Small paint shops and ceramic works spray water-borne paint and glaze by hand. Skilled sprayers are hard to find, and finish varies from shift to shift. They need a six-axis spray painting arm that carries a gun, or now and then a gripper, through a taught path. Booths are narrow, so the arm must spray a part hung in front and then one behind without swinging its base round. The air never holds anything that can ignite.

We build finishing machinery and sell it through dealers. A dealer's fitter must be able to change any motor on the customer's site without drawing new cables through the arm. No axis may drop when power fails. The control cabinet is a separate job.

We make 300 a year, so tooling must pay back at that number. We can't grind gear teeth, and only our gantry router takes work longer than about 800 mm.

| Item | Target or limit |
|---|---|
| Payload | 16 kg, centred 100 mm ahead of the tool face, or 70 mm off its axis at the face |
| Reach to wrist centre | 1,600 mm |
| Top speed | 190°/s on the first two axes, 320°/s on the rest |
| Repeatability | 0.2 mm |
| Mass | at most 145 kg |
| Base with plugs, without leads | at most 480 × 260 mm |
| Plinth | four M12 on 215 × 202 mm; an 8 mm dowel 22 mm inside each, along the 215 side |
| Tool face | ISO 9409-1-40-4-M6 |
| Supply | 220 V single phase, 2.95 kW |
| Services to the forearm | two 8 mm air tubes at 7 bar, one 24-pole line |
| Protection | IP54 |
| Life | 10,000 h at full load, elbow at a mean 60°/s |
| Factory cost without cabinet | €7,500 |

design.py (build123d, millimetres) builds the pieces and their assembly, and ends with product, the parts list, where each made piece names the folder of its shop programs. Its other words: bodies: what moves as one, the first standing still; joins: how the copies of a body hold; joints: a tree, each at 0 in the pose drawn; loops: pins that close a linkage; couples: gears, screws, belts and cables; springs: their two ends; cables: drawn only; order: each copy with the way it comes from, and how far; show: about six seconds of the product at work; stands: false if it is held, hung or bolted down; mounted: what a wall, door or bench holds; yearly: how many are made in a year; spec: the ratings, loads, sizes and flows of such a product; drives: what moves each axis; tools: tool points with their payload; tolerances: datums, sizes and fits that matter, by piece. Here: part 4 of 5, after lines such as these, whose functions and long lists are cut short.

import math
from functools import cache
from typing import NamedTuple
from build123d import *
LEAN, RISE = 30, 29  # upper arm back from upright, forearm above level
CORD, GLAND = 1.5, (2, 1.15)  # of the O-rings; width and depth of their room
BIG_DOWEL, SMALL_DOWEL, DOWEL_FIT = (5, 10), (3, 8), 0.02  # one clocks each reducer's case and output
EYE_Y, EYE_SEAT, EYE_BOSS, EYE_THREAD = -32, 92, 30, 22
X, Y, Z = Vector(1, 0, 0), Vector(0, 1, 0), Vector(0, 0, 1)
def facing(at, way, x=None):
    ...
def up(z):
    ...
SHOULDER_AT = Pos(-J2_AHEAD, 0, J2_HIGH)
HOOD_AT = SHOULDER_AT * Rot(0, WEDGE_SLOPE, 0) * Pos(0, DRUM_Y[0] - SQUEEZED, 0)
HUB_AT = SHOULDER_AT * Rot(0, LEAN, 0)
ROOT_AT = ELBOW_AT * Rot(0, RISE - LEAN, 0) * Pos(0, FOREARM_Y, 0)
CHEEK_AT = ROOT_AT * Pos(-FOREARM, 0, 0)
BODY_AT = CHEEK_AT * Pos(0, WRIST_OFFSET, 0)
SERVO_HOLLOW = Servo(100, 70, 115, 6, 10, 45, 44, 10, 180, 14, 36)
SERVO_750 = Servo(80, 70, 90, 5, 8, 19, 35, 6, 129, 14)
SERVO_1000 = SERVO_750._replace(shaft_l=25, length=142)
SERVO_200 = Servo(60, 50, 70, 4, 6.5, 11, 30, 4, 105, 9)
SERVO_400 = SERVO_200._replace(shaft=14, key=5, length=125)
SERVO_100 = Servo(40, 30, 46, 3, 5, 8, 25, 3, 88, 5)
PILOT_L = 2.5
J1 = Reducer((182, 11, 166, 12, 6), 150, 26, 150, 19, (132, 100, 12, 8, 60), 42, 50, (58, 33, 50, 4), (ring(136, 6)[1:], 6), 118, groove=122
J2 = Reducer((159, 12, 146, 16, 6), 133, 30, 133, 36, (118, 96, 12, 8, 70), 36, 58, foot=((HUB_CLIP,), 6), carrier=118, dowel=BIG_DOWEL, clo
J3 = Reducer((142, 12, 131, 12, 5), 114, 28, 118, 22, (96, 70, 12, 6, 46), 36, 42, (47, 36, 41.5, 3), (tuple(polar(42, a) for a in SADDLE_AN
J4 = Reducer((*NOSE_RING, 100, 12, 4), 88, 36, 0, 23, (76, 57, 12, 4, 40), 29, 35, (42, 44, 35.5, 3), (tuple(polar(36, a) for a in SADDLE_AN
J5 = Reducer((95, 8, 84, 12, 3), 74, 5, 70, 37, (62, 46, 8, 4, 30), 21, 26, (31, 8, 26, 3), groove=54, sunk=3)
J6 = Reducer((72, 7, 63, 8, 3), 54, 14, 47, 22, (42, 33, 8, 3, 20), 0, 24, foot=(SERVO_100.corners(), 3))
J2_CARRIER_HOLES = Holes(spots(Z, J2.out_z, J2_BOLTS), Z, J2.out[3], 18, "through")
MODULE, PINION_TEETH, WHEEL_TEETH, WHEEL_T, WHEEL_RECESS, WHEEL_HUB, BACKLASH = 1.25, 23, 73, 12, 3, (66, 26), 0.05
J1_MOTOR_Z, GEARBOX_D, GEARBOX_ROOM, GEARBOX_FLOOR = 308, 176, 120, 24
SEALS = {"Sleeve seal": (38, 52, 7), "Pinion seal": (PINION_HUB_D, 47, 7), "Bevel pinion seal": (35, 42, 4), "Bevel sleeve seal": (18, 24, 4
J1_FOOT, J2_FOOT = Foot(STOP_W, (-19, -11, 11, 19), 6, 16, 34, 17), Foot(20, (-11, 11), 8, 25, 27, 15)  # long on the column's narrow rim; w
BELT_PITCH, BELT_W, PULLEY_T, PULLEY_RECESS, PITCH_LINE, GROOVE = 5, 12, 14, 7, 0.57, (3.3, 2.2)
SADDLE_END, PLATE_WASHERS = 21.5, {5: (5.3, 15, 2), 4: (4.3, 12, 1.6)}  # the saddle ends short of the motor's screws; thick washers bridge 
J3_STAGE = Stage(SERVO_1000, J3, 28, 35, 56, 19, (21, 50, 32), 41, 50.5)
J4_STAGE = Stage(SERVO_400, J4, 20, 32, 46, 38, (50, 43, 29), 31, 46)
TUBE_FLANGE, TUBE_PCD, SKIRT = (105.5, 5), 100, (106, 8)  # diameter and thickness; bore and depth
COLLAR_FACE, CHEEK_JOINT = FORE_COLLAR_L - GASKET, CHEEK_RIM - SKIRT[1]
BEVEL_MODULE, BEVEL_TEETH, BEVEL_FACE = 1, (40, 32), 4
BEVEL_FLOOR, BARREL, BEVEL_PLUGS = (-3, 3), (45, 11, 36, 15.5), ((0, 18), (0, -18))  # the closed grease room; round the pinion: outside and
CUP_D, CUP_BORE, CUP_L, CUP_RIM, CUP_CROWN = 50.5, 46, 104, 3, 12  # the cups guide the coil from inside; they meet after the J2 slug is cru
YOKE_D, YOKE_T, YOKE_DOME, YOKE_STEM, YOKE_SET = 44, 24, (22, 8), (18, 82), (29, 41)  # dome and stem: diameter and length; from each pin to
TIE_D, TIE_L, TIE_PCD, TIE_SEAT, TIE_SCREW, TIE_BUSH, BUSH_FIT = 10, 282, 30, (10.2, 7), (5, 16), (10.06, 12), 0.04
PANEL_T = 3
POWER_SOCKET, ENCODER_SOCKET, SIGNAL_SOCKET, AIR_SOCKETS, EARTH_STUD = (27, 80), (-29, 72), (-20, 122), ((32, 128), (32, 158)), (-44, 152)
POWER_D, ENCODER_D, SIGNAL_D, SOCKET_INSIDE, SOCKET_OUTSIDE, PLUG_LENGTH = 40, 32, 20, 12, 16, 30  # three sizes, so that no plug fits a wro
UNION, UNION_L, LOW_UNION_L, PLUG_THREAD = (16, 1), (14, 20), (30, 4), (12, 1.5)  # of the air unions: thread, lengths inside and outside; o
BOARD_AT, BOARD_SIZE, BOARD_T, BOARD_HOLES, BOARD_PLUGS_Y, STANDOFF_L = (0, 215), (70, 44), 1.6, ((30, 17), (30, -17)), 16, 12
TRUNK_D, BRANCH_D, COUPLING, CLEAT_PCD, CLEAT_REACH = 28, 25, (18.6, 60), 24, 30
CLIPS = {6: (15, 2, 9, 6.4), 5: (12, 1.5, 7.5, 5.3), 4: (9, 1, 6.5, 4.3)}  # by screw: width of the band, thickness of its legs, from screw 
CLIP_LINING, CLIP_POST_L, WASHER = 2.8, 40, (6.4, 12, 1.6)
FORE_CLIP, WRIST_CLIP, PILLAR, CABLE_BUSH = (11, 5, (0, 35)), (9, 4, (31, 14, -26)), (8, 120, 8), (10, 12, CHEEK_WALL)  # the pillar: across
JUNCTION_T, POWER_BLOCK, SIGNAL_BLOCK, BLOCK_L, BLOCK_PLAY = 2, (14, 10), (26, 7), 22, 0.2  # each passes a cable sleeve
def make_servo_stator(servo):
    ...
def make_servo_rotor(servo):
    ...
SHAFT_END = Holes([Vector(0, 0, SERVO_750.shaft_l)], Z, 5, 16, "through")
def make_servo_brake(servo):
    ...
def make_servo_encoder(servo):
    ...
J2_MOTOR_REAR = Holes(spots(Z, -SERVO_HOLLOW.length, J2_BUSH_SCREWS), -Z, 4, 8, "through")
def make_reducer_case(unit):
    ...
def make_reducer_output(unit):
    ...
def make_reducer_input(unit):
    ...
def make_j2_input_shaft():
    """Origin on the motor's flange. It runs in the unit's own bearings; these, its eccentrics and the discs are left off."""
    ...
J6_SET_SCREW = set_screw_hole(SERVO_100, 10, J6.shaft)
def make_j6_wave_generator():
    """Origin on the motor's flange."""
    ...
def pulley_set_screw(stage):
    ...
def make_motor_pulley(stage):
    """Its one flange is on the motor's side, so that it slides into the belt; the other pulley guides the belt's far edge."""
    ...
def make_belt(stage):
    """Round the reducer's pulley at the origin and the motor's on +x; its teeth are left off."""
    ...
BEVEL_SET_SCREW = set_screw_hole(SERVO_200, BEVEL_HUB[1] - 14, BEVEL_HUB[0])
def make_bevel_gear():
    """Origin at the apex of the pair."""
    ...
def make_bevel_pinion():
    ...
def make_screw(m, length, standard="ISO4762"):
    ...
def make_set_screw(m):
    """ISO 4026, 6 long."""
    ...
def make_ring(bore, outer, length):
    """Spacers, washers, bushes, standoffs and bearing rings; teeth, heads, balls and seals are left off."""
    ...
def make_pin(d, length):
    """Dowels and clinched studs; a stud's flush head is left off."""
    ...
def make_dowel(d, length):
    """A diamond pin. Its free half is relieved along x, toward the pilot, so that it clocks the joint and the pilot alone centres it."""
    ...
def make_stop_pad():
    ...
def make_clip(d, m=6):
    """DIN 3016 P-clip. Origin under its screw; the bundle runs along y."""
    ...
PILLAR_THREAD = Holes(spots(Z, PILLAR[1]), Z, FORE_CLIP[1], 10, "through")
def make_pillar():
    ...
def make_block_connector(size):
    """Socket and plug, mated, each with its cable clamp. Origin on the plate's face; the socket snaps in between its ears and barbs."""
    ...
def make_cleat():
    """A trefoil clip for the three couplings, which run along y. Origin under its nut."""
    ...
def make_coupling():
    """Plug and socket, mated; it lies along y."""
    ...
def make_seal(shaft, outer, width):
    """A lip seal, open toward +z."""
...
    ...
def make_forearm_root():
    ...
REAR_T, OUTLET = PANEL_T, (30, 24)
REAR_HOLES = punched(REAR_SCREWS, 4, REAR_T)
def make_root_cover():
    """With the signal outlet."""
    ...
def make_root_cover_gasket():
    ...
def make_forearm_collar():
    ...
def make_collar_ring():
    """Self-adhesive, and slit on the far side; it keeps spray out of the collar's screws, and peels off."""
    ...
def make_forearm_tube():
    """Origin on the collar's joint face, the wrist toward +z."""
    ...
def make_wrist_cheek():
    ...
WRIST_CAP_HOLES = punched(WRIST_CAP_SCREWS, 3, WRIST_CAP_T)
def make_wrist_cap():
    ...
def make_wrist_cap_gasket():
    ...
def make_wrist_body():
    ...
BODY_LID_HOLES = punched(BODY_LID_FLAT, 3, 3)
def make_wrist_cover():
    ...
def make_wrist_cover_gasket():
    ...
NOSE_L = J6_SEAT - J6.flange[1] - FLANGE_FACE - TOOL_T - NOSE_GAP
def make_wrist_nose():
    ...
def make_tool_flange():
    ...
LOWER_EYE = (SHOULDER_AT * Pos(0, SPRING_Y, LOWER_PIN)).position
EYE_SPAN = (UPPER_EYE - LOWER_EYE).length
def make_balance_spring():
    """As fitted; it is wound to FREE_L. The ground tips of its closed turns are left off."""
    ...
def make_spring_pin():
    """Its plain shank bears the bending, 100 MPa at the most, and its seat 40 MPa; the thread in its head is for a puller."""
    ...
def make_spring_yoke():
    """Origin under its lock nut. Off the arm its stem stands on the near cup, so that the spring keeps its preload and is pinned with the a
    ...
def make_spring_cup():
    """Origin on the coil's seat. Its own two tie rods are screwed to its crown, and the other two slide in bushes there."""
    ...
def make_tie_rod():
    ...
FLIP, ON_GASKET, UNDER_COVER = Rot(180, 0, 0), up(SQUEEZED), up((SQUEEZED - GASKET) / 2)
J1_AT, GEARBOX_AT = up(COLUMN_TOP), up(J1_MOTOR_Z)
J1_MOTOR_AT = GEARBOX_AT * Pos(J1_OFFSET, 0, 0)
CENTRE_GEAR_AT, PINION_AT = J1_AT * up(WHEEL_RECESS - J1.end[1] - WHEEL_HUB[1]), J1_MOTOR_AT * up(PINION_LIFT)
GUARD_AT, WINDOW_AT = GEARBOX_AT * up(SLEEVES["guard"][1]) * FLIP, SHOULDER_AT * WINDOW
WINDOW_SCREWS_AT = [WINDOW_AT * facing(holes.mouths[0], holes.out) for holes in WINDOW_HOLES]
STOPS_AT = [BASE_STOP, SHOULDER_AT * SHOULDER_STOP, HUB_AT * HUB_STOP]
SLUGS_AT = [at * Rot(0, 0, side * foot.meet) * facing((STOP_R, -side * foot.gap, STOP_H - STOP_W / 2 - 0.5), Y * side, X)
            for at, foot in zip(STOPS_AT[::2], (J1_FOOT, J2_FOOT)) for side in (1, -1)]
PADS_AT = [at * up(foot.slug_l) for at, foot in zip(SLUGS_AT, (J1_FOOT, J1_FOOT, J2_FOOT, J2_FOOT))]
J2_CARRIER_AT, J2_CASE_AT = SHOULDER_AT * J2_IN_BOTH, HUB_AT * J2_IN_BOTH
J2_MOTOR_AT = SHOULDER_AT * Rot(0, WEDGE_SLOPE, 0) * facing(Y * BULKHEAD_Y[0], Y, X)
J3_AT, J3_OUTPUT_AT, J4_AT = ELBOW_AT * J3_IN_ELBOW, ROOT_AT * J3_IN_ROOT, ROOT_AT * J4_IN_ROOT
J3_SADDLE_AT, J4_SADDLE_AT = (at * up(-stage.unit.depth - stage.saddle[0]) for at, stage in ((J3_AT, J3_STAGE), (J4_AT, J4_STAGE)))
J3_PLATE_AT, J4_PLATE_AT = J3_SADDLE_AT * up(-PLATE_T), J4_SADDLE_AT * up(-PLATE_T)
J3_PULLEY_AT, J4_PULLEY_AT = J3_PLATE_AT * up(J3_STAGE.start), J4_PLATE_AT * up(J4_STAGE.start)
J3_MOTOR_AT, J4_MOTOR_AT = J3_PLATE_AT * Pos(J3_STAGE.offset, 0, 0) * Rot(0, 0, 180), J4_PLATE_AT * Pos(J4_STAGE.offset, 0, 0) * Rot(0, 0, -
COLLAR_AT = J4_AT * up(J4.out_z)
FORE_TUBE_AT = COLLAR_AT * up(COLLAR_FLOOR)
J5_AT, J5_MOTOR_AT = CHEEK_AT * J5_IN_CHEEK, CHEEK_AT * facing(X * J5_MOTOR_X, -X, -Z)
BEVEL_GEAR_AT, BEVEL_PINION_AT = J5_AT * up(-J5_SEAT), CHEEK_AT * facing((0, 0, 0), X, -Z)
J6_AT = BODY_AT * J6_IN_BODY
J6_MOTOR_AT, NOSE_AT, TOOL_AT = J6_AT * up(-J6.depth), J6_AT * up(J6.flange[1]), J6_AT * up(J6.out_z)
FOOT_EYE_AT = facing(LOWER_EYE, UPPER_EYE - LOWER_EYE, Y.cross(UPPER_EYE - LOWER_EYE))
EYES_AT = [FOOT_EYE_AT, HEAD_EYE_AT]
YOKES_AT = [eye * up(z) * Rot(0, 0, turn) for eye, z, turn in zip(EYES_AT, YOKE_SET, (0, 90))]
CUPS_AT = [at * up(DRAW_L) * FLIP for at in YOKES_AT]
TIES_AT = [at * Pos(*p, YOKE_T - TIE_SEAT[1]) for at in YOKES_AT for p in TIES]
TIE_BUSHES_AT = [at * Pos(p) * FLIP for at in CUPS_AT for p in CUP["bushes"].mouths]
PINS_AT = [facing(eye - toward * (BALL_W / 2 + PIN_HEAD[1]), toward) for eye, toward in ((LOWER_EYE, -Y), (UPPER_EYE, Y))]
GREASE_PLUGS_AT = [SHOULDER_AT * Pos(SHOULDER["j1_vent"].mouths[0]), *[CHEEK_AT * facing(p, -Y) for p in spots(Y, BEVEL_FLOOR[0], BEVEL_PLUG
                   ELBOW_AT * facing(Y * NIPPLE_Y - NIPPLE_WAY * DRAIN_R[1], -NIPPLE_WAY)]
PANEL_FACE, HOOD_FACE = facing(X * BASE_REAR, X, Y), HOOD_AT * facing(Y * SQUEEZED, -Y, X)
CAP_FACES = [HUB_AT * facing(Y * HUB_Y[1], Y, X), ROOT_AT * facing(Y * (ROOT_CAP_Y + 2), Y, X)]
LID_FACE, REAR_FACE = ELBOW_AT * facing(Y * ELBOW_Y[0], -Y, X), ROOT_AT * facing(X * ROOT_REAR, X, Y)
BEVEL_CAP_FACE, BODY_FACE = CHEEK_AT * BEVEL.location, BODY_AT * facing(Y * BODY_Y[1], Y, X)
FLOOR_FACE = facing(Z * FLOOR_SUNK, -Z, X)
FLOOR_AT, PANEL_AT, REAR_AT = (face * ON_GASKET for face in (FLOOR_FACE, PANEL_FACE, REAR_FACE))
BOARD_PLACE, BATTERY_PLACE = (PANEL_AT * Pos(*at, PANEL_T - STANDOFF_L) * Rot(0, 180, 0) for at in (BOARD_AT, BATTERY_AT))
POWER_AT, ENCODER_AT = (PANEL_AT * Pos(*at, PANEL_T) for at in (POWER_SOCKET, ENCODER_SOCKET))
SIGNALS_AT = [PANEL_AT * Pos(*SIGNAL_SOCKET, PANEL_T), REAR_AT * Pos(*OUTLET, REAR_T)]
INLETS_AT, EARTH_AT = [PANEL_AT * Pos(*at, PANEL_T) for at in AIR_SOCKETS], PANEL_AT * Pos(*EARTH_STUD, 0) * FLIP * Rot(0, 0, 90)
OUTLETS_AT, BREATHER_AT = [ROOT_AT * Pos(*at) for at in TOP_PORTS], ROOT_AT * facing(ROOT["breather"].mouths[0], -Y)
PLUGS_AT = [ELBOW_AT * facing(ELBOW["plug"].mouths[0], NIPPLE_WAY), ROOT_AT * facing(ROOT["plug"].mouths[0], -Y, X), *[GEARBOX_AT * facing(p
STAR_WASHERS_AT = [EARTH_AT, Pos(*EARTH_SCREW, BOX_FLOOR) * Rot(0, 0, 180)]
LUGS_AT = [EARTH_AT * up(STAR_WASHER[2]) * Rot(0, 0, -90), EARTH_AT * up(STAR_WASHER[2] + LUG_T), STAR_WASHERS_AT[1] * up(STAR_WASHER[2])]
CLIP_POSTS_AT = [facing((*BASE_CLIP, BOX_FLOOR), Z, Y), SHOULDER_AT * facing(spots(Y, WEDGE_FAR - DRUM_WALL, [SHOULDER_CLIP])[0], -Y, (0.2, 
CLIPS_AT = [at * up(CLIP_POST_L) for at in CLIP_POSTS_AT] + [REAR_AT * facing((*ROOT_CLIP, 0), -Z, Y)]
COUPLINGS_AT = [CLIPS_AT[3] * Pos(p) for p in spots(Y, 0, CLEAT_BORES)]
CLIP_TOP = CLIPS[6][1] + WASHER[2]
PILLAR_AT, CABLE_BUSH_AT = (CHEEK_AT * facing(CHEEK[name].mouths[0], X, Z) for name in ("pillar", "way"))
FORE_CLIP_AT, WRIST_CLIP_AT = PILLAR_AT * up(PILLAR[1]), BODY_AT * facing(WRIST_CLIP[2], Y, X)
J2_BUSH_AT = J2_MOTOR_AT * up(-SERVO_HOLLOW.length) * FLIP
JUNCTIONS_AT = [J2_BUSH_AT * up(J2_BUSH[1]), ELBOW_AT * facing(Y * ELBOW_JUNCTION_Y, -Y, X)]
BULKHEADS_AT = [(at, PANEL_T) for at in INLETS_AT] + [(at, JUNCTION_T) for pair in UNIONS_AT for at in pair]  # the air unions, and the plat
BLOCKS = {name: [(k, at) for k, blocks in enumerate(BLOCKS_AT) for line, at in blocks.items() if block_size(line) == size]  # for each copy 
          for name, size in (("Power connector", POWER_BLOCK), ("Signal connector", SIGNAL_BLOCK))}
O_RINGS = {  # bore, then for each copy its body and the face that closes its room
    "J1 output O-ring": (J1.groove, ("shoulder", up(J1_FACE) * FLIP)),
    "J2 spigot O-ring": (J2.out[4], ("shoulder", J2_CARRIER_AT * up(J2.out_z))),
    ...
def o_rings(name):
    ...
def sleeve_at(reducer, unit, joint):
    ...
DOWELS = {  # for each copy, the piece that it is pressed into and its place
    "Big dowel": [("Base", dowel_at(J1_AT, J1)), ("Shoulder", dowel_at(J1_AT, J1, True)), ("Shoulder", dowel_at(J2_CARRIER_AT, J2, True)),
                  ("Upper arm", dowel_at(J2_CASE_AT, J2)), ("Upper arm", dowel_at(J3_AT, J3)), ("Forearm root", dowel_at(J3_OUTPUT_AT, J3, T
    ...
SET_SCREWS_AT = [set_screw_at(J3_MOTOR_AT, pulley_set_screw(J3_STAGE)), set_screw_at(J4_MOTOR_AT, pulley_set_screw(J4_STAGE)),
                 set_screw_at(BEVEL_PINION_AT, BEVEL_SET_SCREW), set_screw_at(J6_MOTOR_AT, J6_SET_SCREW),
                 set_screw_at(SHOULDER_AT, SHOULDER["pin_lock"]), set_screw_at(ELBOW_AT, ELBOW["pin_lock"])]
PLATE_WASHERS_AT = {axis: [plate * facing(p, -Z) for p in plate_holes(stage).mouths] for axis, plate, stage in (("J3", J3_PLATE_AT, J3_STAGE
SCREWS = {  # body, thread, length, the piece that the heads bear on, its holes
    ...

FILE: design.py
    "Elbow cover screw": ("upper arm", 5, 16, LID_FACE * ON_GASKET, LID_HOLES),
    "Root cap screw": ("forearm root", 4, 12, CAP_FACES[1] * ON_GASKET, CAP_HOLES),
    "Root cover screw": ("forearm root", 4, 10, REAR_AT, REAR_HOLES),
    "Wrist cap screw": ("forearm", 3, 8, BEVEL_CAP_FACE * ON_GASKET, WRIST_CAP_HOLES),
    "Wrist cover screw": ("wrist", 3, 10, BODY_FACE * ON_GASKET, BODY_LID_HOLES)}
LOCKED = [name for name in SCREWS if {"gear", "Gear", "Pinion", "pulley", "stop", "cover", "cap", "clip", "junction", "yoke", "cup", "Floor", "Connector"} & set(name.split())] + ["J5 case screw"]  # they turn, bear knocks, clamp on rubber or close a hole
BUTTON_HEADS = ("Motor cover screw", "Wrist cap screw", "Hub cap screw", "Root cap screw", "Root cover screw")


def screw_size(name):
    return (*SCREWS[name][1:3], "ISO7380" if name in BUTTON_HEADS else "ISO4762")


def screw_places(name):
    frame, holes = SCREWS[name][3:]
    return [frame * facing(p - holes.out * holes.sink[1], holes.out) for p in holes.mouths]


def screws(name):
    return [place * make_screw(*screw_size(name)) for place in screw_places(name)]


POWER_NUT, ENCODER_NUT, SIGNAL_NUT, AIR_NUT, LOCK_NUT = (POWER_D, 46, 5), (ENCODER_D, 36, 4), (SIGNAL_D, 24, 3), (UNION[0], 19, 2.5), (12, 18, 6)

if __name__ == "__main__":
    assembly = Compound(children=[
        Location() * make_base(),  # Base-1
        FLOOR_AT * make_floor_plate(),  # Floor plate-1
        FLOOR_FACE * UNDER_COVER * make_floor_plate_gasket(),  # Floor plate gasket-1
        PANEL_AT * make_connector_plate(),  # Connector plate-1
        PANEL_FACE * UNDER_COVER * make_connector_plate_gasket(),  # Connector plate gasket-1
        POWER_AT * make_socket(POWER_D),  # Motor socket-1
        POWER_AT * make_nut(*POWER_NUT),  # Motor socket nut-1
        POWER_AT * make_cable_plug(POWER_D),  # Motor cable plug-1
        ENCODER_AT * make_socket(ENCODER_D),  # Encoder socket-1
        ENCODER_AT * make_nut(*ENCODER_NUT),  # Encoder socket nut-1
        ENCODER_AT * make_cable_plug(ENCODER_D),  # Encoder cable plug-1
        *[at * make_socket(SIGNAL_D) for at in SIGNALS_AT],  # Signal socket
        *[at * make_nut(*SIGNAL_NUT) for at in SIGNALS_AT],  # Signal socket nut
        SIGNALS_AT[0] * make_cable_plug(SIGNAL_D),  # Signal cable plug-1
        SIGNALS_AT[1] * make_socket_cap(),  # Signal socket cap-1
        *[at * make_air_fitting(UNION_L) for at, _ in BULKHEADS_AT],  # Air fitting
        *[at * up(-thickness) * FLIP * make_nut(*AIR_NUT) for at, thickness in BULKHEADS_AT],  # Air fitting nut
        *[at * make_air_fitting(LOW_UNION_L) for at in OUTLETS_AT],  # Low air fitting
        BREATHER_AT * make_breather(),  # Breather-1
        EARTH_AT * up(-PANEL_T) * make_pin(5, 12),  # Earth stud-1
        *[at * make_ring(*STAR_WASHER) for at in STAR_WASHERS_AT],  # Earth lock washer
        *[at * make_ring_terminal() for at in LUGS_AT],  # Earth terminal
        LUGS_AT[1] * up(LUG_T) * make_nut(5, 8, 4.7, 1.5),  # Earth nut-1
        *[at * make_ring(*WASHER[:2], CLIP_POST_L) for at in CLIP_POSTS_AT],  # Clip spacer
        *[at * make_clip(TRUNK_D) for at in CLIPS_AT[:2]],  # Trunk clip
        CLIPS_AT[2] * make_clip(BRANCH_D),  # Hub clip-1
        CLIPS_AT[3] * make_cleat(),  # Coupling clip-1
        *[at * up(CLIPS[6][1]) * make_ring(*WASHER) for at in CLIPS_AT],  # Clip washer
        *[at * up(CLIP_TOP) * make_screw(6, 50) for at in CLIPS_AT[:3]],  # Clip screw, thread lock
        CLIPS_AT[3] * up(-REAR_T) * make_pin(6, 15),  # Clip stud-1
        CLIPS_AT[3] * up(CLIP_TOP) * make_nut(6, 10, 5.2, 1.8),  # Clip nut-1
        *[at * make_coupling() for at in COUPLINGS_AT[:2]],  # Wrist coupling
        COUPLINGS_AT[2] * make_coupling(),  # Encoder coupling-1
        JUNCTIONS_AT[0] * make_shoulder_junction_plate(),  # Shoulder junction plate-1
        JUNCTIONS_AT[1] * make_elbow_junction_plate(),  # Elbow junction plate-1
        *[at * make_block_connector(POWER_BLOCK) for _, at in BLOCKS["Power connector"]],  # Power connector
        *[at * make_block_connector(SIGNAL_BLOCK) for _, at in BLOCKS["Signal connector"]],  # Signal connector
        PILLAR_AT * make_pillar(),  # Clip pillar, thread lock-1
        FORE_CLIP_AT * make_clip(*FORE_CLIP[:2]),  # Forearm clip-1
        WRIST_CLIP_AT * make_clip(*WRIST_CLIP[:2]),  # Wrist clip-1
        CABLE_BUSH_AT * FLIP * make_ring(CABLE_BUSH[0], CABLE_BUSH[1] + BUSH_FIT, CABLE_BUSH[2]),  # Cable bush-1
        *[PANEL_AT * Pos(*at, PANEL_T) * FLIP * make_ring(3, 4.2, STANDOFF_L) for at in STANDOFFS],  # Standoff
        BOARD_PLACE * make_backup_board(),  # Backup board-1
        BATTERY_PLACE * make_battery(),  # Encoder battery-1
        J1_AT * make_reducer_case(J1),  # J1 reducer case-1
        J1_AT * make_reducer_output(J1),  # J1 reducer output-1
        J1_AT * make_reducer_input(J1),  # J1 reducer input-1
        CENTRE_GEAR_AT * make_centre_gear(),  # Centre gear-1
        GEARBOX_AT * make_gear_housing(),  # Gear housing-1
        GEARBOX_AT * up(GEARBOX_FACE) * UNDER_COVER * make_gear_housing_gasket(),  # Gear housing gasket-1
        GUARD_AT * make_sleeve("guard"),  # Cable guard-1
        GEARBOX_AT * up(GEARBOX_FLOOR - 7) * make_seal(*SEALS["Sleeve seal"]),  # Sleeve seal-1
        J1_MOTOR_AT * up(5) * make_seal(*SEALS["Pinion seal"]),  # Pinion seal-1
        PINION_AT * make_pinion(),  # Pinion-1
        J1_MOTOR_AT * make_servo_stator(SERVO_750),  # J1 motor stator-1
        J1_MOTOR_AT * make_servo_rotor(SERVO_750),  # J1 motor rotor-1
        J1_MOTOR_AT * make_servo_brake(SERVO_750),  # J1 motor brake-1
        J1_MOTOR_AT * make_servo_encoder(SERVO_750),  # J1 motor encoder-1
        *[at * make_stop_block(J1_FOOT) for at in STOPS_AT[:2]],  # Stop block
        STOPS_AT[2] * make_stop_block(J2_FOOT),  # Hub stop block-1
        *[at * make_stop_slug(J1_FOOT) for at in SLUGS_AT[:2]],  # Stop slug
        *[at * make_stop_slug(J2_FOOT) for at in SLUGS_AT[2:]],  # Hub stop slug
        *[at * make_stop_pad() for at in PADS_AT],  # Stop pad
        SHOULDER_AT * make_shoulder(),  # Shoulder-1
        WINDOW_AT * make_window_cover(),  # Window cover-1
        *[at * make_screw(4, 8, "ISO7380") for at in WINDOW_SCREWS_AT],  # Window screw, thread lock
        sleeve_at(J1_AT, J1, "J1") * make_sleeve("J1"),  # J1 cable sleeve-1
        SHOULDER_AT * Pos(0, EYE_Y, EYE_SEAT) * make_eye_bolt(),  # Lifting eye, thread lock-1
        J2_CASE_AT * make_reducer_case(J2),  # J2 reducer case-1
        J2_CARRIER_AT * make_reducer_output(J2),  # J2 reducer carrier-1
        J2_MOTOR_AT * make_j2_input_shaft(),  # J2 reducer input shaft-1
        J2_CASE_AT * up(-J2.depth) * make_j2_cable_sleeve(),  # J2 cable sleeve-1
        J2_BUSH_AT * make_j2_sleeve_bush(),  # J2 sleeve bush-1
        J2_MOTOR_AT * make_servo_stator(SERVO_HOLLOW),  # J2 motor stator-1
        J2_MOTOR_AT * make_servo_rotor(SERVO_HOLLOW),  # J2 motor rotor-1
        J2_MOTOR_AT * make_servo_brake(SERVO_HOLLOW),  # J2 motor brake-1
        J2_MOTOR_AT * make_servo_encoder(SERVO_HOLLOW),  # J2 motor encoder-1
        HOOD_AT * make_motor_cover(),  # Motor cover-1
        HOOD_FACE * UNDER_COVER * make_motor_cover_gasket(),  # Motor cover gasket-1
        HUB_AT * make_upper_arm(),  # Upper arm-1
        *[at * ON_GASKET * make_round_cap() for at in CAP_FACES],  # Round cap
        *[at * UNDER_COVER * make_round_cap_gasket() for at in CAP_FACES],  # Round cap gasket
        LID_FACE * ON_GASKET * make_elbow_cover(),  # Elbow cover-1
        LID_FACE * UNDER_COVER * make_elbow_cover_gasket(),  # Elbow cover gasket-1
        *[at * make_screw_plug() for at in PLUGS_AT],  # Screw plug
        *[at * make_spring_pin() for at in PINS_AT],  # Spring pin
        *[at * make_rod_end_ball() for at in EYES_AT],  # Rod end ball
        *[at * make_rod_end() for at in EYES_AT],  # Rod end
        *[at * up(-LOCK_NUT[2]) * make_nut(*LOCK_NUT) for at in YOKES_AT],  # Rod end nut
        *[at * make_spring_yoke() for at in YOKES_AT],  # Spring yoke
        *[at * make_tie_rod() for at in TIES_AT],  # Tie rod
        *[at * make_spring_cup() for at in CUPS_AT],  # Spring cup
        *[at * make_ring(TIE_BUSH[0], TIE_BUSH[1] + BUSH_FIT, CUP_CROWN) for at in TIE_BUSHES_AT],  # Tie rod bush
        CUPS_AT[1] * make_balance_spring(),  # Balance spring-1
        J3_AT * make_reducer_case(J3),  # J3 reducer case-1
        J3_OUTPUT_AT * make_reducer_output(J3),  # J3 reducer output-1
        J3_AT * make_reducer_input(J3),  # J3 reducer input-1
        J3_PULLEY_AT * make_input_pulley(J3_STAGE),  # J3 input pulley-1
        J3_PULLEY_AT * up(PULLEY_T / 2) * make_belt(J3_STAGE),  # J3 belt-1
        J3_MOTOR_AT * make_motor_pulley(J3_STAGE),  # J3 motor pulley-1
        J3_SADDLE_AT * make_saddle(J3_STAGE),  # J3 saddle-1
        J3_PLATE_AT * make_motor_plate(J3_STAGE),  # J3 motor plate-1
        *[at * make_ring(*PLATE_WASHERS[5]) for at in PLATE_WASHERS_AT["J3"]],  # J3 plate washer
        J3_MOTOR_AT * make_servo_stator(SERVO_1000),  # J3 motor stator-1
        J3_MOTOR_AT * make_servo_rotor(SERVO_1000),  # J3 motor rotor-1
        J3_MOTOR_AT * make_servo_brake(SERVO_1000),  # J3 motor brake-1
        J3_MOTOR_AT * make_servo_encoder(SERVO_1000),  # J3 motor encoder-1
        ROOT_AT * make_forearm_root(),  # Forearm root-1
        sleeve_at(J3_OUTPUT_AT, J3, "J3") * make_sleeve("J3"),  # J3 cable sleeve-1
        REAR_AT * make_root_cover(),  # Root cover-1
        REAR_FACE * UNDER_COVER * make_root_cover_gasket(),  # Root cover gasket-1
        J4_AT * make_reducer_case(J4),  # J4 reducer case-1
        J4_AT * make_reducer_output(J4),  # J4 reducer output-1
        J4_AT * make_reducer_input(J4),  # J4 reducer input-1
        J4_PULLEY_AT * make_input_pulley(J4_STAGE),  # J4 input pulley-1
        J4_PULLEY_AT * up(PULLEY_T / 2) * make_belt(J4_STAGE),  # J4 belt-1
        J4_MOTOR_AT * make_motor_pulley(J4_STAGE),  # J4 motor pulley-1
        J4_SADDLE_AT * make_saddle(J4_STAGE),  # J4 saddle-1
        J4_PLATE_AT * make_motor_plate(J4_STAGE),  # J4 motor plate-1
        *[at * make_ring(*PLATE_WASHERS[4]) for at in PLATE_WASHERS_AT["J4"]],  # J4 plate washer
        J4_MOTOR_AT * make_servo_stator(SERVO_400),  # J4 motor stator-1
        J4_MOTOR_AT * make_servo_rotor(SERVO_400),  # J4 motor rotor-1
        J4_MOTOR_AT * make_servo_brake(SERVO_400),  # J4 motor brake-1
        J4_MOTOR_AT * make_servo_encoder(SERVO_400),  # J4 motor encoder-1
        COLLAR_AT * make_forearm_collar(),  # Forearm collar-1
        COLLAR_AT * up(COLLAR_FACE) * make_collar_ring(),  # Collar ring-1
        sleeve_at(J4_AT, J4, "J4") * make_sleeve("J4"),  # J4 cable sleeve-1
        FORE_TUBE_AT * make_forearm_tube(),  # Forearm tube-1
        CHEEK_AT * make_wrist_cheek(),  # Wrist cheek-1
        BEVEL_CAP_FACE * ON_GASKET * make_wrist_cap(),  # Wrist cap-1
        BEVEL_CAP_FACE * UNDER_COVER * make_wrist_cap_gasket(),  # Wrist cap gasket-1
        J5_AT * make_reducer_case(J5),  # J5 reducer case-1
        J5_AT * make_reducer_output(J5),  # J5 reducer output-1
        J5_AT * make_reducer_input(J5),  # J5 reducer input-1
        BEVEL_GEAR_AT * make_bevel_gear(),  # Bevel gear-1
        BEVEL_PINION_AT * make_bevel_pinion(),  # Bevel pinion-1
        J5_MOTOR_AT * up(PILOT_L + 0.9) * make_seal(*SEALS["Bevel pinion seal"]),  # Bevel pinion seal-1
        BEVEL_GEAR_AT * up(BEVEL_FLOOR[1] - SEALS["Bevel sleeve seal"][2]) * make_seal(*SEALS["Bevel sleeve seal"]),  # Bevel sleeve seal-1
        J5_MOTOR_AT * make_servo_stator(SERVO_200),  # J5 motor stator-1
        J5_MOTOR_AT * make_servo_rotor(SERVO_200),  # J5 motor rotor-1
        J5_MOTOR_AT * make_servo_brake(SERVO_200),  # J5 motor brake-1
        J5_MOTOR_AT * make_servo_encoder(SERVO_200),  # J5 motor encoder-1
        BODY_AT * make_wrist_body(),  # Wrist body-1
        sleeve_at(J5_AT, J5, "J5") * make_sleeve("J5"),  # J5 cable sleeve-1

        BODY_FACE * ON_GASKET * make_wrist_cover(),  # Wrist cover-1
        BODY_FACE * UNDER_COVER * make_wrist_cover_gasket(),  # Wrist cover gasket-1
        J6_AT * make_reducer_case(J6),  # J6 reducer case-1
        J6_AT * make_reducer_output(J6),  # J6 reducer output-1
        J6_MOTOR_AT * make_j6_wave_generator(),  # J6 reducer wave generator-1
        J6_MOTOR_AT * make_servo_stator(SERVO_100),  # J6 motor stator-1
        J6_MOTOR_AT * make_servo_rotor(SERVO_100),  # J6 motor rotor-1
        J6_MOTOR_AT * make_servo_brake(SERVO_100),  # J6 motor brake-1
        J6_MOTOR_AT * make_servo_encoder(SERVO_100),  # J6 motor encoder-1
        NOSE_AT * make_wrist_nose(),  # Wrist nose-1
        NOSE_AT * up(NOSE_L) * FLIP * make_seal(*SEALS["Flange seal"]),  # Flange seal-1
        TOOL_AT * make_tool_flange(),  # Tool flange-1
        *[at * make_set_screw(4) for at in SET_SCREWS_AT],  # Set screw, thread lock
        *[at * make_set_screw(6) for at in GREASE_PLUGS_AT],  # Grease plug, thread lock
        *[at * make_dowel(*BIG_DOWEL) for _, at in DOWELS["Big dowel"]],  # Big dowel
        *[at * make_dowel(*SMALL_DOWEL) for _, at in DOWELS["Small dowel"]],  # Small dowel
        *o_rings("J1 output O-ring"),  # J1 output O-ring
        *o_rings("J2 spigot O-ring"),  # J2 spigot O-ring
        *o_rings("J2 case O-ring"),  # J2 case O-ring
        *o_rings("J3 case O-ring"),  # J3 case O-ring
        *o_rings("J3 seat O-ring"),  # J3 seat O-ring
        *o_rings("J3 output O-ring"),  # J3 output O-ring
        *o_rings("J4 case O-ring"),  # J4 case O-ring
        *o_rings("J4 output O-ring"),  # J4 output O-ring
        *o_rings("Collar O-ring"),  # Collar O-ring
        *o_rings("Wrist case O-ring"),  # Wrist case O-ring
        *o_rings("Wrist output O-ring"),  # Wrist output O-ring
        *o_rings("Cheek O-ring"),  # Cheek O-ring
        *screws("J1 case screw"),  # J1 case screw
        *screws("J1 output screw"),  # J1 output screw
        *screws("Centre gear screw"),  # Centre gear screw, thread lock
        *screws("Gear housing screw"),  # Gear housing screw, thread lock
        *screws("Pinion screw"),  # Pinion screw, thread lock
        *screws("J1 motor screw"),  # J1 motor screw
        *screws("Base stop screw"),  # Base stop screw, thread lock
        *screws("Shoulder stop screw"),  # Shoulder stop screw, thread lock
        *screws("Hub stop screw"),  # Hub stop screw, thread lock
        *screws("J2 case screw"),  # J2 case screw
        *screws("J2 carrier screw"),  # J2 carrier screw
        *screws("J2 motor screw"),  # J2 motor screw
        *screws("Shoulder junction screw"),  # Shoulder junction screw, thread lock
        *screws("Elbow junction screw"),  # Elbow junction screw, thread lock
        *screws("Foot yoke screw"),  # Foot yoke screw, thread lock
        *screws("Head yoke screw"),  # Head yoke screw, thread lock
        *screws("Upper cup screw"),  # Upper cup screw, thread lock
        *screws("Lower cup screw"),  # Lower cup screw, thread lock
        *screws("J3 case screw"),  # J3 case screw
        *screws("J3 output screw"),  # J3 output screw
        *screws("J3 pulley screw"),  # J3 pulley screw, thread lock
        *screws("J3 saddle screw"),  # J3 saddle screw
        *screws("J3 plate screw"),  # J3 plate screw
        *screws("J3 motor screw"),  # J3 motor screw
        *screws("J4 case screw"),  # J4 case screw
        *screws("J4 output screw"),  # J4 output screw
        *screws("Collar screw"),  # Collar screw
        *screws("J4 pulley screw"),  # J4 pulley screw, thread lock
        *screws("J4 saddle screw"),  # J4 saddle screw
        *screws("J4 plate screw"),  # J4 plate screw
        *screws("J4 motor screw"),  # J4 motor screw
        *screws("Wrist screw"),  # Wrist screw
        *screws("J5 case screw"),  # J5 case screw, thread lock
        *screws("J5 output screw"),  # J5 output screw
        *screws("Forearm clip screw"),  # Forearm clip screw, thread lock
        *screws("Wrist clip screw"),  # Wrist clip screw, thread lock
        *screws("Bevel gear screw"),  # Bevel gear screw, thread lock
        *screws("J5 motor screw"),  # J5 motor screw
        *screws("J6 case screw"),  # J6 case screw
        *screws("J6 output screw"),  # J6 output screw
        *screws("J6 motor screw"),  # J6 motor screw
        *screws("Floor plate screw"),  # Floor plate screw, thread lock
        *screws("Connector plate screw"),  # Connector plate screw, thread lock
        *screws("Earth screw"),  # Earth screw
        *screws("Board screw"),  # Board screw
        *screws("Battery screw"),  # Battery screw
        *screws("Motor cover screw"),  # Motor cover screw, thread lock
        *screws("Hub cap screw"),  # Hub cap screw, thread lock
        *screws("Elbow cover screw"),  # Elbow cover screw, thread lock
        *screws("Root cap screw"),  # Root cap screw, thread lock
        *screws("Root cover screw"),  # Root cover screw, thread lock
        *screws("Wrist cap screw"),  # Wrist cap screw, thread lock
        *screws("Wrist cover screw"),  # Wrist cover screw, thread lock
    ])


# ---- Parts list
WHITE, DARK = "white paint", "blackened steel"
SPRING_ENDS, TIE_ENDS = ("spring foot", "spring head"), ("spring foot",) * 2 + ("spring head",) * 2
MADE = {  # body, material, finish
    "Base": ("base", "ductile iron", WHITE), "Floor plate": ("base", "mild steel S235", "zinc steel"), "Connector plate": ("base", "mild steel S235", WHITE),
    "Backup board": ("base", "FR4", "green plastic"), "Gear housing": ("base", "cast iron", "grey paint"),
    "Centre gear": ("J1 input", "case-hardening steel 16MnCr5", "ground steel"), "Pinion": ("J1 rotor", "case-hardening steel 16MnCr5", "ground steel"),
    "Shoulder": ("shoulder", "ductile iron", WHITE), "J1 cable sleeve": ("shoulder", "steel C45", "bright steel"), "Stop block": (("base", "shoulder"), "alloy steel 42CrMo4", DARK),
    "Stop slug": (("base",) * 2, "aluminium 1050-H14", "aluminium"), "Hub stop slug": (("upper arm",) * 2, "aluminium 1050-H14", "aluminium"), "Motor cover": ("shoulder", "aluminium A356", WHITE),
    "J2 cable sleeve": ("upper arm", "aluminium 6061-T6", "aluminium"), "Spring pin": (("shoulder", "upper arm"), "alloy steel 42CrMo4", "zinc steel"),
    "Upper arm": ("upper arm", "aluminium A356", WHITE),
    "Elbow cover": ("upper arm", "aluminium 6061-T6", WHITE), "Round cap": (("upper arm", "forearm root"), "aluminium 5052-H32", WHITE),
    "J3 saddle": ("upper arm", "aluminium 6061-T6", "aluminium"), "J3 motor plate": ("upper arm", "aluminium 5052-H32", "aluminium"), "J3 input pulley": ("J3 input", "aluminium 6061-T6", "aluminium"),
    "Spring yoke": (SPRING_ENDS, "steel C45", DARK), "Balance spring": ("spring head", "spring steel", "black paint"),
    "Tie rod": (TIE_ENDS, "steel C45", DARK), "Spring cup": (SPRING_ENDS, "aluminium 6061-T6", "black anodised aluminium"),
    "Forearm root": ("forearm root", "aluminium A356", WHITE), "J3 cable sleeve": ("forearm root", "aluminium 6061-T6", "aluminium"), "Root cover": ("forearm root", "aluminium 5052-H32", WHITE),
    "J4 saddle": ("forearm root", "aluminium 6061-T6", "aluminium"), "J4 motor plate": ("forearm root", "aluminium 5052-H32", "aluminium"), "J4 input pulley": ("J4 input", "aluminium 6061-T6", "aluminium"),
    "Forearm collar": ("forearm", "aluminium 6061-T6", WHITE), "J4 cable sleeve": ("forearm", "aluminium 6061-T6", "aluminium"), "Forearm tube": ("forearm", "aluminium A356", WHITE),
    "Wrist cheek": ("forearm", "aluminium A356", WHITE), "Wrist cap": ("forearm", "aluminium 5052-H32", WHITE),
    "Wrist body": ("wrist", "aluminium A356", WHITE), "J5 cable sleeve": ("wrist", "steel C45", DARK), "Wrist cover": ("wrist", "aluminium 6061-T6", WHITE),
    "Wrist nose": ("wrist", "aluminium 6061-T6", WHITE), "Tool flange": ("flange", "alloy steel 42CrMo4", DARK),
    "Cable guard": ("base", "acetal (POM)", "white plastic"), "Window cover": ("shoulder", "aluminium 5052-H32", WHITE), "J2 sleeve bush": ("shoulder", "acetal (POM)", "white plastic"),
    "Shoulder junction plate": ("shoulder", "mild steel S235", "zinc steel"), "Elbow junction plate": ("upper arm", "mild steel S235", "zinc steel"),
    "Collar ring": ("forearm", "rubber NBR", "white rubber"), "Hub stop block": ("upper arm", "alloy steel 42CrMo4", DARK)}
MADE |= {f"{cover} gasket": (MADE[cover][0], "rubber NBR", "grey rubber") for cover in ("Floor plate", "Connector plate", "Gear housing", "Motor cover", "Round cap", "Elbow cover", "Root cover", "Wrist cap", "Wrist cover")}


def threads(*patterns):
    return [{"male": False, "d": h.d, "pitch": h.thread[0], "from": list(p), "to": list(p - h.out * h.depth)} for h in patterns for p in h.mouths]


def thread(d, pitch, start, end, male=True):
    return [{"male": male, "d": d, "pitch": pitch, "from": [0, 0, start], "to": [0, 0, end]}]


def bought(body, name, grams=None, finish="zinc steel", material="steel", cut=(), **more):
    return body, {"bought": name} | ({"grams": grams, "finish": finish, "material": material} if grams else {}) | ({"threads": cut} if cut else {}) | more


def locked(screw):
    return screw + ", thread lock" * (screw in LOCKED)


def p_clip(body, grams, d, m=6):
    return bought(body, f"P-clip DIN 3016, {d} mm, band {CLIPS[m][0]} wide, rubber-lined steel, M{m}", grams)


MOTORS = {  # servo, watts, N m, grams, the body that carries it
    "J1": (SERVO_750, 750, 2.39, 3000, "base"), "J2": (SERVO_HOLLOW, 1000, 4.77, 6000, "shoulder"), "J3": (SERVO_1000, 1000, 3.18, 3600, "upper arm"),
    "J4": (SERVO_400, 400, 1.27, 1600, "forearm root"), "J5": (SERVO_200, 200, 0.64, 1200, "forearm"), "J6": (SERVO_100, 100, 0.32, 550, "wrist")}
REDUCERS = {  # name, then each part's body, grams and tapped holes
    "J1": ("hollow cycloidal reducer 27C, 36.57 to 1, 265 N m, with main bearings",
           {"case": ("base", 2600, J1.foot_holes), "output": ("shoulder", 3150), "input": ("J1 input", 320, J1.end_holes)}),
    "J2": ("hollow-shaft cycloidal reducer, 105 to 1, 345 N m, 860 peak, bore 36, with main bearings, sealed and greased for life",
           {"case": ("upper arm", 2600, J2.foot_holes), "carrier": ("shoulder", 3200, J2_CARRIER_HOLES), "input shaft": ("J2 rotor", 500)}),
    "J3": ("strain wave reducer, hollow unit 32, high torque, 80 to 1, 153 N m at 2000 rpm, 217 mean, 395 peak, bore 36, with crossed roller bearing",
           {"case": ("upper arm", 3000, J3.foot_holes), "output": ("forearm root", 900, J3.out_holes), "input": ("J3 input", 200, J3.end_holes)}),
    "J4": ("strain wave reducer, hollow unit 25, high torque, 50 to 1, 51 N m at 2000 rpm, 72 mean, 127 peak, bore 29, with crossed roller bearing for 260 N m",
           {"case": ("forearm root", 1550, J4.foot_holes), "output": ("forearm", 480, J4.out_holes), "input": ("J4 input", 150, J4.end_holes)}),
    "J5": ("strain wave reducer, hollow unit 20, high torque, 80 to 1, 44 N m at 2000 rpm, 61 mean, 96 peak, bore 21, with crossed roller bearing",
           {"case": ("forearm", 600), "output": ("wrist", 680, J5.out_holes), "input": ("J5 input", 70, J5.end_holes)}),
    "J6": ("strain wave reducer, unit 17, 50 to 1, 16 N m, with crossed roller bearing",
           {"case": ("wrist", 330, J6.foot_holes), "output": ("flange", 160, J6.out_holes), "wave generator": ("J6 rotor", 60, J6_SET_SCREW)})}
RUBBER, NICKEL = ("black rubber", "rubber NBR"), ("nickel", "brass")
CLIPPED = ("base", "shoulder", "upper arm", "forearm root")
JUNCTION_PLATES, UNION_BODIES = ("Shoulder junction plate", "Elbow junction plate"), [body for body in CLIPPED[:3] for _ in AIR_SOCKETS]
BLOCK = "keyed rectangular connector, snap-in panel socket and latching plug, with cable clamps, {}"
ROD_END = "rod end ISO 12240-4 with grease nipple, M12 stud, 12 bore, 19 kN"
BOUGHT = {
    "Motor socket": bought("base", "circular connector M40, 37 pins, rear-mounted panel socket with gasket, 630 V, 20 A, IP67", 120, *NICKEL, thread(POWER_D, 1.5, 0, SOCKET_OUTSIDE)),
    "Motor socket nut": bought("base", "hex lock nut M40x1.5, 46 across flats, 5 high", 25, *NICKEL, thread(POWER_D, 1.5, 0, POWER_NUT[2], False)),
    "Motor cable plug": bought("base", "keyed cable plug M40 with cable clamp, 37 pins, 630 V, 20 A, IP67", 140, "light grey plastic", "PA6", thread(POWER_D, 1.5, 6, SOCKET_OUTSIDE, False)),
    "Encoder socket": bought("base", "circular connector M32, 37 pins, rear-mounted panel socket with gasket, 30 V, 2 A, IP67", 75, *NICKEL, thread(ENCODER_D, 1.5, 0, SOCKET_OUTSIDE)),
    "Encoder socket nut": bought("base", "hex lock nut M32x1.5, 36 across flats, 4 high", 11, *NICKEL, thread(ENCODER_D, 1.5, 0, ENCODER_NUT[2], False)),
    "Encoder cable plug": bought("base", "keyed cable plug M32 with cable clamp, 37 pins, 30 V, 2 A, IP67", 85, "light grey plastic", "PA6", thread(ENCODER_D, 1.5, 6, SOCKET_OUTSIDE, False)),
    "Signal socket": bought(("base", "forearm root"), "circular connector M20, 24 pins, rear-mounted panel socket with gasket, 30 V, 1 A, IP67", 25, *NICKEL, thread(SIGNAL_D, 1.5, 0, SOCKET_OUTSIDE)),
    "Signal socket nut": bought(("base", "forearm root"), "hex lock nut M20x1.5, 24 across flats, 3 high", 5, *NICKEL, thread(SIGNAL_D, 1.5, 0, SIGNAL_NUT[2], False)),
    "Signal cable plug": bought("base", "keyed cable plug M20 with cable clamp, 24 pins, 30 V, 1 A, IP67", 35, "light grey plastic", "PA6", thread(SIGNAL_D, 1.5, 6, SOCKET_OUTSIDE, False)),
    "Signal socket cap": bought("forearm root", "screw cap for circular connector M20", 3, "light grey plastic", "PA6", thread(SIGNAL_D, 1.5, 6, SOCKET_OUTSIDE, False)),
    "Air fitting": bought(UNION_BODIES, "push-in bulkhead union M16x1 with sealing ring, 8 mm tube, 10 bar", 32, *NICKEL, thread(*UNION, 0, -UNION_L[0])),
    "Low air fitting": bought(("forearm root",) * 2, "push-in bulkhead union M16x1, long thread, with sealing ring, 8 mm tube, 10 bar", 32, *NICKEL, thread(*UNION, 0, -LOW_UNION_L[0])),
    "Breather": bought("forearm root", "membrane breather M16x1 with sealing ring, IP67", 22, *NICKEL, thread(*UNION, 0, -10)),
    "Air fitting nut": bought(UNION_BODIES, "hex lock nut M16x1, 19 across flats, 2.5 high", 3, *NICKEL, thread(*UNION, 0, AIR_NUT[2], False)),
    "Earth stud": bought("base", "STUD M5x12"), "Earth nut": bought("base", "ISO7040 M5"),
    "Earth terminal": bought(("base",) * 3, "bare cable lug for M5, 2.5 mm2", 2, "tin", "copper"),
    "Earth lock washer": bought(("base",) * 2, "serrated lock washer DIN 6798 A, 5.3 x 10 x 0.6", 0.3),
    "Clip spacer": bought(CLIPPED[:3], f"steel round spacer M6 x {CLIP_POST_L}, plain, outside 12", 25),
    "Trunk clip": p_clip(CLIPPED[:2], 24, TRUNK_D), "Hub clip": p_clip(CLIPPED[2], 22, BRANCH_D),
    "Forearm clip": p_clip("forearm", 8, *FORE_CLIP[:2]), "Wrist clip": p_clip("wrist", 4, *WRIST_CLIP[:2]),
    "Clip pillar, thread lock": bought("forearm", "male-female hexagon standoff M5 x {1} + {2}, {0} across flats, steel".format(*PILLAR), 51, cut=threads(PILLAR_THREAD) + thread(FORE_CLIP[1], 0.8, 0, -PILLAR[2])),
    "Cable bush": bought("forearm", "plain bush {} x {} x {}, plastic, with rounded ends".format(*CABLE_BUSH), 0.5, "white plastic", "PA6"),
    "Power connector": bought([MADE[JUNCTION_PLATES[k]][0] for k, _ in BLOCKS["Power connector"]], BLOCK.format("3 poles, earth and brake pair, 600 V, 13 A"), 8, "white plastic", "PA6 V0"),
    "Signal connector": bought([MADE[JUNCTION_PLATES[k]][0] for k, _ in BLOCKS["Signal connector"]], BLOCK.format("24 pins and screen, 2 mm pitch, 50 V, 2 A"), 9, "black plastic", "PA6 V0"),
    "Window screw, thread lock": bought(("shoulder",) * 2, "ISO7380 M4x8"),
    "Coupling clip": bought(CLIPPED[3], "trefoil cable clip for three of 18 to 20 mm, band 15 wide, rubber-lined steel, M6", 36),
    "Clip washer": bought(CLIPPED, "ISO7089 M6"), "Clip screw, thread lock": bought(CLIPPED[:3], "ISO4762 M6x50"),
    "Clip stud": bought(CLIPPED[3], "STUD M6x15"), "Clip nut": bought(CLIPPED[3], "ISO7040 M6"),
    "Wrist coupling": bought((CLIPPED[3],) * 2, "keyed in-line circular connector M15, plug and socket, 3 poles, earth and brake pair, 630 V, 9 A", 40, *NICKEL),
    "Encoder coupling": bought(CLIPPED[3], "keyed in-line circular connector M15, plug and socket, 12 pins, screened, 63 V, 2 A", 40, *NICKEL),
    "Standoff": bought(("base",) * len(STANDOFFS), f"STANDOFF M3x{STANDOFF_L}"),
    "Encoder battery": bought("base", "encoder backup battery, two ER14505 primary cells in a holder, 3.6 V 5.2 Ah", 45, "black plastic", "ABS"),
    "Stop pad": bought(("base",) * 2 + ("upper arm",) * 2, "polyurethane buffer pad 14 x 14 x 3, 90 Shore A", 1, "black rubber", "TPE"),
    "Lifting eye, thread lock": bought("shoulder", "eye bolt DIN580 M10, 230 kg, steel C15E, zinc-plated", 110, cut=thread(10, 1.5, 0, -17)),
    "Screw plug": bought(("upper arm", "forearm root", "base", "base"), "slotted blanking plug M12x1.5 with sealing ring", 14, WHITE, cut=thread(*PLUG_THREAD, 0, -8)),
    "Rod end ball": bought(("shoulder", "upper arm"), ROD_END, 26, "chrome"),
    "Rod end": bought(SPRING_ENDS, ROD_END, 59, DARK, cut=thread(12, 1.75, *ROD_END_STUD)),
    "Rod end nut": (SPRING_ENDS, {"bought": "ISO4035 M12", "finish": DARK}),
    "Tie rod bush": bought(TIE_ENDS, f"dry plain bush {TIE_D} x {TIE_BUSH[1]} x {CUP_CROWN}, steel-backed, PTFE-lined", 3, "tin"),
    "J3 belt": bought("upper arm", f"timing belt 5M, {BELT_W} wide, endless, {J3_STAGE.belt_teeth} teeth, breaking load 1000 N or more", 12, *RUBBER, flexible=True),
    "J4 belt": bought("forearm root", f"timing belt 5M, {BELT_W} wide, endless, {J4_STAGE.belt_teeth} teeth, breaking load 1000 N or more", 10, *RUBBER, flexible=True),
    "J3 motor pulley": bought("J3 rotor", "timing pulley 5M, 28 teeth, one flange, bore 19 with keyway", 57, "aluminium", "aluminium", threads(pulley_set_screw(J3_STAGE))),
    "J4 motor pulley": bought("J4 rotor", "timing pulley 5M, 20 teeth, one flange, bore 14 with keyway", 32, "aluminium", "aluminium", threads(pulley_set_screw(J4_STAGE))),
    "J3 plate washer": bought(("upper arm",) * 4, "thick washer DIN 7349, 5.3 x 15 x 2, zinc-plated", 2.4), "J4 plate washer": bought(("forearm root",) * 4, "thick washer DIN 7349, 4.3 x 12 x 1.6, zinc-plated", 1.2),
    "Bevel gear": bought("J5 input", f"bevel gear, module {BEVEL_MODULE}, {BEVEL_TEETH[0]} teeth, case-hardened and lapped", 22, "ground steel", "case-hardening steel 16MnCr5"),
    "Bevel pinion": bought("J5 rotor", f"bevel pinion, module {BEVEL_MODULE}, {BEVEL_TEETH[1]} teeth, case-hardened and lapped", 140, "ground steel", "case-hardening steel 16MnCr5", threads(BEVEL_SET_SCREW)),
    "Grease plug, thread lock": bought(("shoulder", "forearm", "forearm", "upper arm"), "ISO4026 M6x6"),
    "Set screw, thread lock": bought(("J3 rotor", "J4 rotor", "J5 rotor", "J6 rotor", "shoulder", "upper arm"), "ISO4026 M4x6")}
for name, size in zip(DOWELS, (BIG_DOWEL, SMALL_DOWEL)):
    BOUGHT[name] = bought(tuple(MADE[piece][0] for piece, _ in DOWELS[name]), "diamond locating pin {} x {}, hardened, shank r6".format(*size), round(size[0] ** 2 * size[1] / 200, 1), "ground steel")
for (name, size), body in zip(SEALS.items(), ("base", "base", "forearm", "forearm", "wrist")):
    BOUGHT[name] = bought(body, "rotary shaft seal {} x {} x {}, FKM".format(*size), round(size[1] * size[2] / 22), "black rubber", "rubber FKM")
for name, (bore, *places) in O_RINGS.items():
    BOUGHT[name] = bought(tuple(body for body, _ in places), f"ORING {bore}x{CORD}")
for axis, (servo, watts, torque, grams, body) in MOTORS.items():
    rpm = round(watts / torque * 30 / math.pi / 100) * 100
    name = (f"{'hollow-shaft ' * bool(servo.bore)}AC servo motor {watts} W, 220 V, {torque} N m at {rpm} rpm, {2 * rpm} at most, {servo.square} frame, "
            f"with 24 V brake of {1.3 * torque:.1f} N m and 17-bit absolute encoder{' under a tapped aluminium rear cover' * bool(servo.bore)}")
    for part, share, finish in (("stator", 0.52, "black paint"), ("rotor", 0.22, "bright steel"), ("brake", 0.21, "black paint"), ("encoder", 0.05, "black paint" if servo.bore else "black plastic")):
        cut = {("J1", "rotor"): threads(SHAFT_END), ("J2", "encoder"): threads(J2_MOTOR_REAR)}.get((axis, part), ())
        BOUGHT[f"{axis} motor {part}"] = bought(f"{axis} rotor" if part == "rotor" else body, name, round(share * grams), finish, cut=cut)
for axis, (name, parts) in REDUCERS.items():
    for part, (body, grams, *holes) in parts.items():
        finish = "bright steel" if part != "case" else WHITE if axis == "J4" else "grey steel"
        BOUGHT[f"{axis} reducer {part}"] = bought(body, name, grams, finish, "alloy steel", threads(*holes))
for name, (body, *_) in SCREWS.items():
    BOUGHT[locked(name)] = bought((body,) * len(screw_places(name)), "{2} M{0}x{1}".format(*screw_size(name)))
CARRIED = {f"{name}-{k + 1}": body for name, (on, *_) in (MADE | BOUGHT).items() for k, body in enumerate([on] if isinstance(on, str) else on)}


def copies(*names):
    """All copies of the pieces named; a copy's own name stands for itself."""
    return [copy for name in names for copy in CARRIED if name in (copy, copy.rpartition("-")[0])]


def point(frame, *at):
    return [round(v, 3) for v in (frame * Pos(*at)).position]


def way(frame, toward=Z):
    return [round(v, 6) for v in (frame * Pos(toward)).position - frame.position]


# ---- Joints
def hinge(name, on, moves, frame, travel=None):
    return {"name": name, "type": "hinge", "on": on, "moves": moves, "at": point(frame, 0, 0, 0), "axis": way(frame)} | ({"range": travel} if travel else {})


def geared(copy, joint, ratio, mate):
    return {"follows": CARRIED[copy], "drive": joint, "ratio": ratio, "between": [copy, mate], "unit": True}


LINKS = ("base", "shoulder", "upper arm", "forearm root", "forearm", "wrist", "flange")
# No rated torque is above what the motor gives through its gearing at 75 to 80%, or the reducer bears as a mean.
# With 16 kg 100 mm off the flange, J5 holds 34 N m, J4 39, J3 198, and J2 with its spring 310 at the most. J1 and J2 have buffered stops; the controller alone limits J3 to J6.
# J3's reducer is rated for 10,000 hours at 153 N m and 2,000 rpm; held level under that load all the time, at a mean 800 rpm, it lasts 11,500.
AXES = {  # frame, range from the pose drawn, rated and peak N m, degrees a second, ratio of the reducer
    "J1": (J1_AT, [-145, 145], 220, 660, 236, 36.57), "J2": (J2_CARRIER_AT * FLIP, [-83 - LEAN, 83 - LEAN], 345, 860, 217, 105),
    "J3": (J3_AT, [LEAN - RISE - 257, LEAN - RISE + 77], 215, 395, 357, -80), "J4": (J4_AT, [-360, 360], 51, 127, 443, -50),
    "J5": (J5_AT, [90 - 161, 90 + 161], 44, 96, 360, -80), "J6": (J6_AT, [-360, 360], 12.7, 34, 720, -50)}
ROTORS_AT = {"J1": J1_MOTOR_AT, "J2": J2_MOTOR_AT, "J3": J3_MOTOR_AT, "J4": J4_MOTOR_AT, "J5": J5_MOTOR_AT, "J6": J6_MOTOR_AT}
JOINTS, COUPLES = [], []
for (axis, (frame, travel, *_, ratio)), on, moves in zip(AXES.items(), LINKS, LINKS[1:]):
    JOINTS += [hinge(axis, on, moves, frame, travel), hinge(f"{axis} rotor", on, f"{axis} rotor", ROTORS_AT[axis])]
    if "input" in REDUCERS[axis][1]:
        JOINTS += [hinge(f"{axis} input", on, f"{axis} input", frame)]
        COUPLES += [geared(f"{axis} reducer input-1", axis, ratio, f"{axis} reducer output-1")]
COUPLES += [geared("J2 reducer input shaft-1", "J2", AXES["J2"][-1], "J2 reducer case-1"),
            geared("J6 reducer wave generator-1", "J6", AXES["J6"][-1], "J6 reducer output-1")]
JOINTS += [hinge("spring swing", "shoulder", "spring foot", facing(LOWER_EYE, Y)),
           {"name": "spring stretch", "type": "slide", "on": "spring foot", "moves": "spring head", "at": point(FOOT_EYE_AT, 0, 0, EYE_SPAN / 2), "axis": way(FOOT_EYE_AT), "range": [-28, 150]}]
COUPLES += [{"follows": "J1 rotor", "drive": "J1 input", "ratio": -WHEEL_TEETH / PINION_TEETH, "between": ["Pinion-1", "Centre gear-1"]},
            {"follows": "J5 rotor", "drive": "J5 input", "ratio": BEVEL_TEETH[0] / BEVEL_TEETH[1], "between": ["Bevel pinion-1", "Bevel gear-1"]},
            *[{"follows": f"{axis} rotor", "drive": f"{axis} input", "between": [f"{axis} motor pulley-1", f"{axis} input pulley-1"], "belt": f"{axis} belt-1"} for axis in ("J3", "J4")]]
PRESSED = [("J1 cable sleeve-1", "Shoulder-1"), ("J3 cable sleeve-1", "Forearm root-1"), ("J4 cable sleeve-1", "Forearm collar-1"), ("J5 cable sleeve-1", "Wrist body-1"),
           ("Cable guard-1", "Gear housing-1"), ("Cable bush-1", "Wrist cheek-1"),
           ("Sleeve seal-1", "Gear housing-1"), ("Pinion seal-1", "Gear housing-1"), ("Bevel pinion seal-1", "Wrist cheek-1"), ("Bevel sleeve seal-1", "Wrist cheek-1"),
           ("Flange seal-1", "Wrist nose-1"), ("Wrist nose-1", "Wrist body-1"),
           *[(copy, f"{piece}-1") for name in DOWELS for copy, (piece, _) in zip(copies(name), DOWELS[name])],
           *[(copy, f"Spring cup-{k // 2 + 1}") for k, copy in enumerate(copies("Tie rod bush"))], ("Clip stud-1", "Root cover-1"), *[(copy, "Connector plate-1") for copy in copies("Standoff", "Earth stud")]]
SNAPPED = [(copy, f"{JUNCTION_PLATES[k]}-1") for name in BLOCKS for copy, (k, _) in zip(copies(name), BLOCKS[name])]
COUPLINGS = copies("Wrist coupling", "Encoder coupling")
BONDED = [("J2 cable sleeve-1", "J2 reducer case-1"), ("Collar ring-1", "Forearm collar-1"),
          *zip(copies("Stop slug", "Hub stop slug"), ("Stop block-1",) * 2 + ("Hub stop block-1",) * 2), *zip(copies("Stop pad"), copies("Stop slug", "Hub stop slug"))]


# ---- Order of assembly
def put(frame, toward, travel, *names):
    return {"put": [name for name in names if name[0] == "@"] or copies(*names), "from": way(frame, toward), "travel": travel}


def first(*names):
    return {"put": copies(*names)}


def drive(name, further=0):
    _, _, length, frame, holes = SCREWS[name]
    return put(frame, holes.out, length + holes.sink[1] + 2 + further, locked(name))


def drive_along_tube(name):
    """Screws that lie along the forearm's tube come in from the side, one by one."""
    _, _, length, frame, holes = SCREWS[name]
    return [{"put": [copy], "path": [way(frame, holes.out * (length + SKIRT[1])), way(frame, Vector(p.X, p.Y, 0) / 4)]} for copy, p in zip(copies(name), holes.mouths)]


def group(name, frame, toward, travel, *steps):
    return [{"group": name, "steps": list(steps)}, put(frame, toward, travel, f"@{name}")]


def motor(axis):
    return [f"{axis} motor {part}" for part in ("stator", "rotor", "brake", "encoder")]


def reducer(axis):
    return [f"{axis} reducer {part}" for part in REDUCERS[axis][1]]


def close(face, cover, screw, k=1, travel=30):
    return [put(face, Z, travel, f"{cover} gasket-{k}"), put(face, Z, travel, f"{cover}-{k}"), drive(screw)]


def stop(k, screw, slugs=()):
    return [put(STOPS_AT[k], Z, 40, copies("Stop block", "Hub stop block")[k]), drive(screw, 20), *[put(SLUGS_AT[n], Z, 5, copies(*names)[n]) for n in slugs for names in (("Stop slug", "Hub stop slug"), ("Stop pad",))]]


def dowels(piece):
    return [put(at, Z, 12, copy) for name in DOWELS for copy, (host, at) in zip(copies(name), DOWELS[name]) if host == piece]


def o_ring(name, k=1, travel=30):
    return put(O_RINGS[name][k][1], -Z, travel, f"{name}-{k}")


def set_screw(k):
    return put(SET_SCREWS_AT[k], Z, 15, f"Set screw, thread lock-{k + 1}")


def clip(k, name, *path):
    """On its spacer; the path leads to the opening that it comes in by."""
    at = CLIP_POSTS_AT[k]
    return [put(at, Z, 60, f"Clip spacer-{k + 1}"), {"put": [name], "path": [way(at, move) for move in path]}, put(at, Z, 30, f"Clip washer-{k + 1}"), put(at, Z, 55, f"Clip screw, thread lock-{k + 1}")]


def belt_stage(axis, at, plate_at, motor_at, k, travel):
    """The motor's pulley slides into the slack belt; the plate is then drawn out and clamped."""
    return [o_ring(f"{axis} case O-ring"),
            *group(f"{axis} reducer", at, Z, 100, first(*reducer(axis)), put(at, -Z, 10, f"{axis} input pulley"), drive(f"{axis} pulley screw"),
                   put(at, -Z, 55, f"{axis} saddle"), drive(f"{axis} saddle screw")),
            drive(f"{axis} case screw"), put(at, -Z, travel, f"{axis} belt"),
            *group(f"{axis} drive", at, -Z, travel, first(*motor(axis)), put(motor_at, Z, 40, f"{axis} motor pulley"), set_screw(k),
                   put(plate_at, Z, 40, f"{axis} motor plate"), drive(f"{axis} motor screw")),
            put(at, -Z, 10, f"{axis} plate washer"), drive(f"{axis} plate screw"), o_ring(f"{axis} output O-ring")]


def junction(k, screw, travel):
    """The connectors and air unions go into the plate on the bench."""
    at, plate, unions = JUNCTIONS_AT[k], JUNCTION_PLATES[k], (2 * k + 3, 2 * k + 4)
    return [*group(plate.lower(), at, Z, travel, first(plate), put(at, Z, 30, *[copy for copy, host in SNAPPED if host == f"{plate}-1"]),
                   put(at, Z, 20, *[f"Air fitting-{n}" for n in unions]), put(at, -Z, 20, *[f"Air fitting nut-{n}" for n in unions])), drive(screw)]


def spring_cup(k, screw):
    """A cup with its bushes and its own two tie rods."""
    own = slice(2 * k, 2 * k + 2)
    return [first(f"Spring cup-{k + 1}"), put(CUPS_AT[k], Z, 15, *copies("Tie rod bush")[own]), put(CUPS_AT[k], Z, 10, *copies("Tie rod")[own]), drive(screw, CUP_L)]


def spring_end(k, screw):
    return [put(EYES_AT[k], -Z, YOKE_STEM[1], f"Spring yoke-{k + 1}"), drive(screw),
            *group(f"rod end {k + 1}", EYES_AT[k], -Z, 30, first(f"Rod end-{k + 1}", f"Rod end ball-{k + 1}"), put(EYES_AT[k], Z, 40, f"Rod end nut-{k + 1}"))]


ORDER = [  # The base is held in a turning stand, which lets it be worked on from below. Each motor's cables are plugged in before it goes into its housing.
    first("Base"), *dowels("Base"), put(J1_AT, Z, 50, *reducer("J1")), drive("J1 case screw"), *stop(0, "Base stop screw", (0, 1)), o_ring("J1 output O-ring"),
    *group("shoulder", J1_AT, Z, 130, first("Shoulder"), put(J1_AT, -Z, 50, "J1 cable sleeve"), *dowels("Shoulder"), *stop(1, "Shoulder stop screw"),
           put(J1_AT, Z, 15, "Grease plug, thread lock-1"), put(J1_AT, Z, 25, "Lifting eye, thread lock"),
           put(WINDOW_AT, X, 15, "Window cover"), *[put(at, Z, 12, copy) for at, copy in zip(WINDOW_SCREWS_AT, copies("Window screw, thread lock"))]),
    drive("J1 output screw"), put(J1_AT, -Z, 400, "Centre gear"), drive("Centre gear screw"),
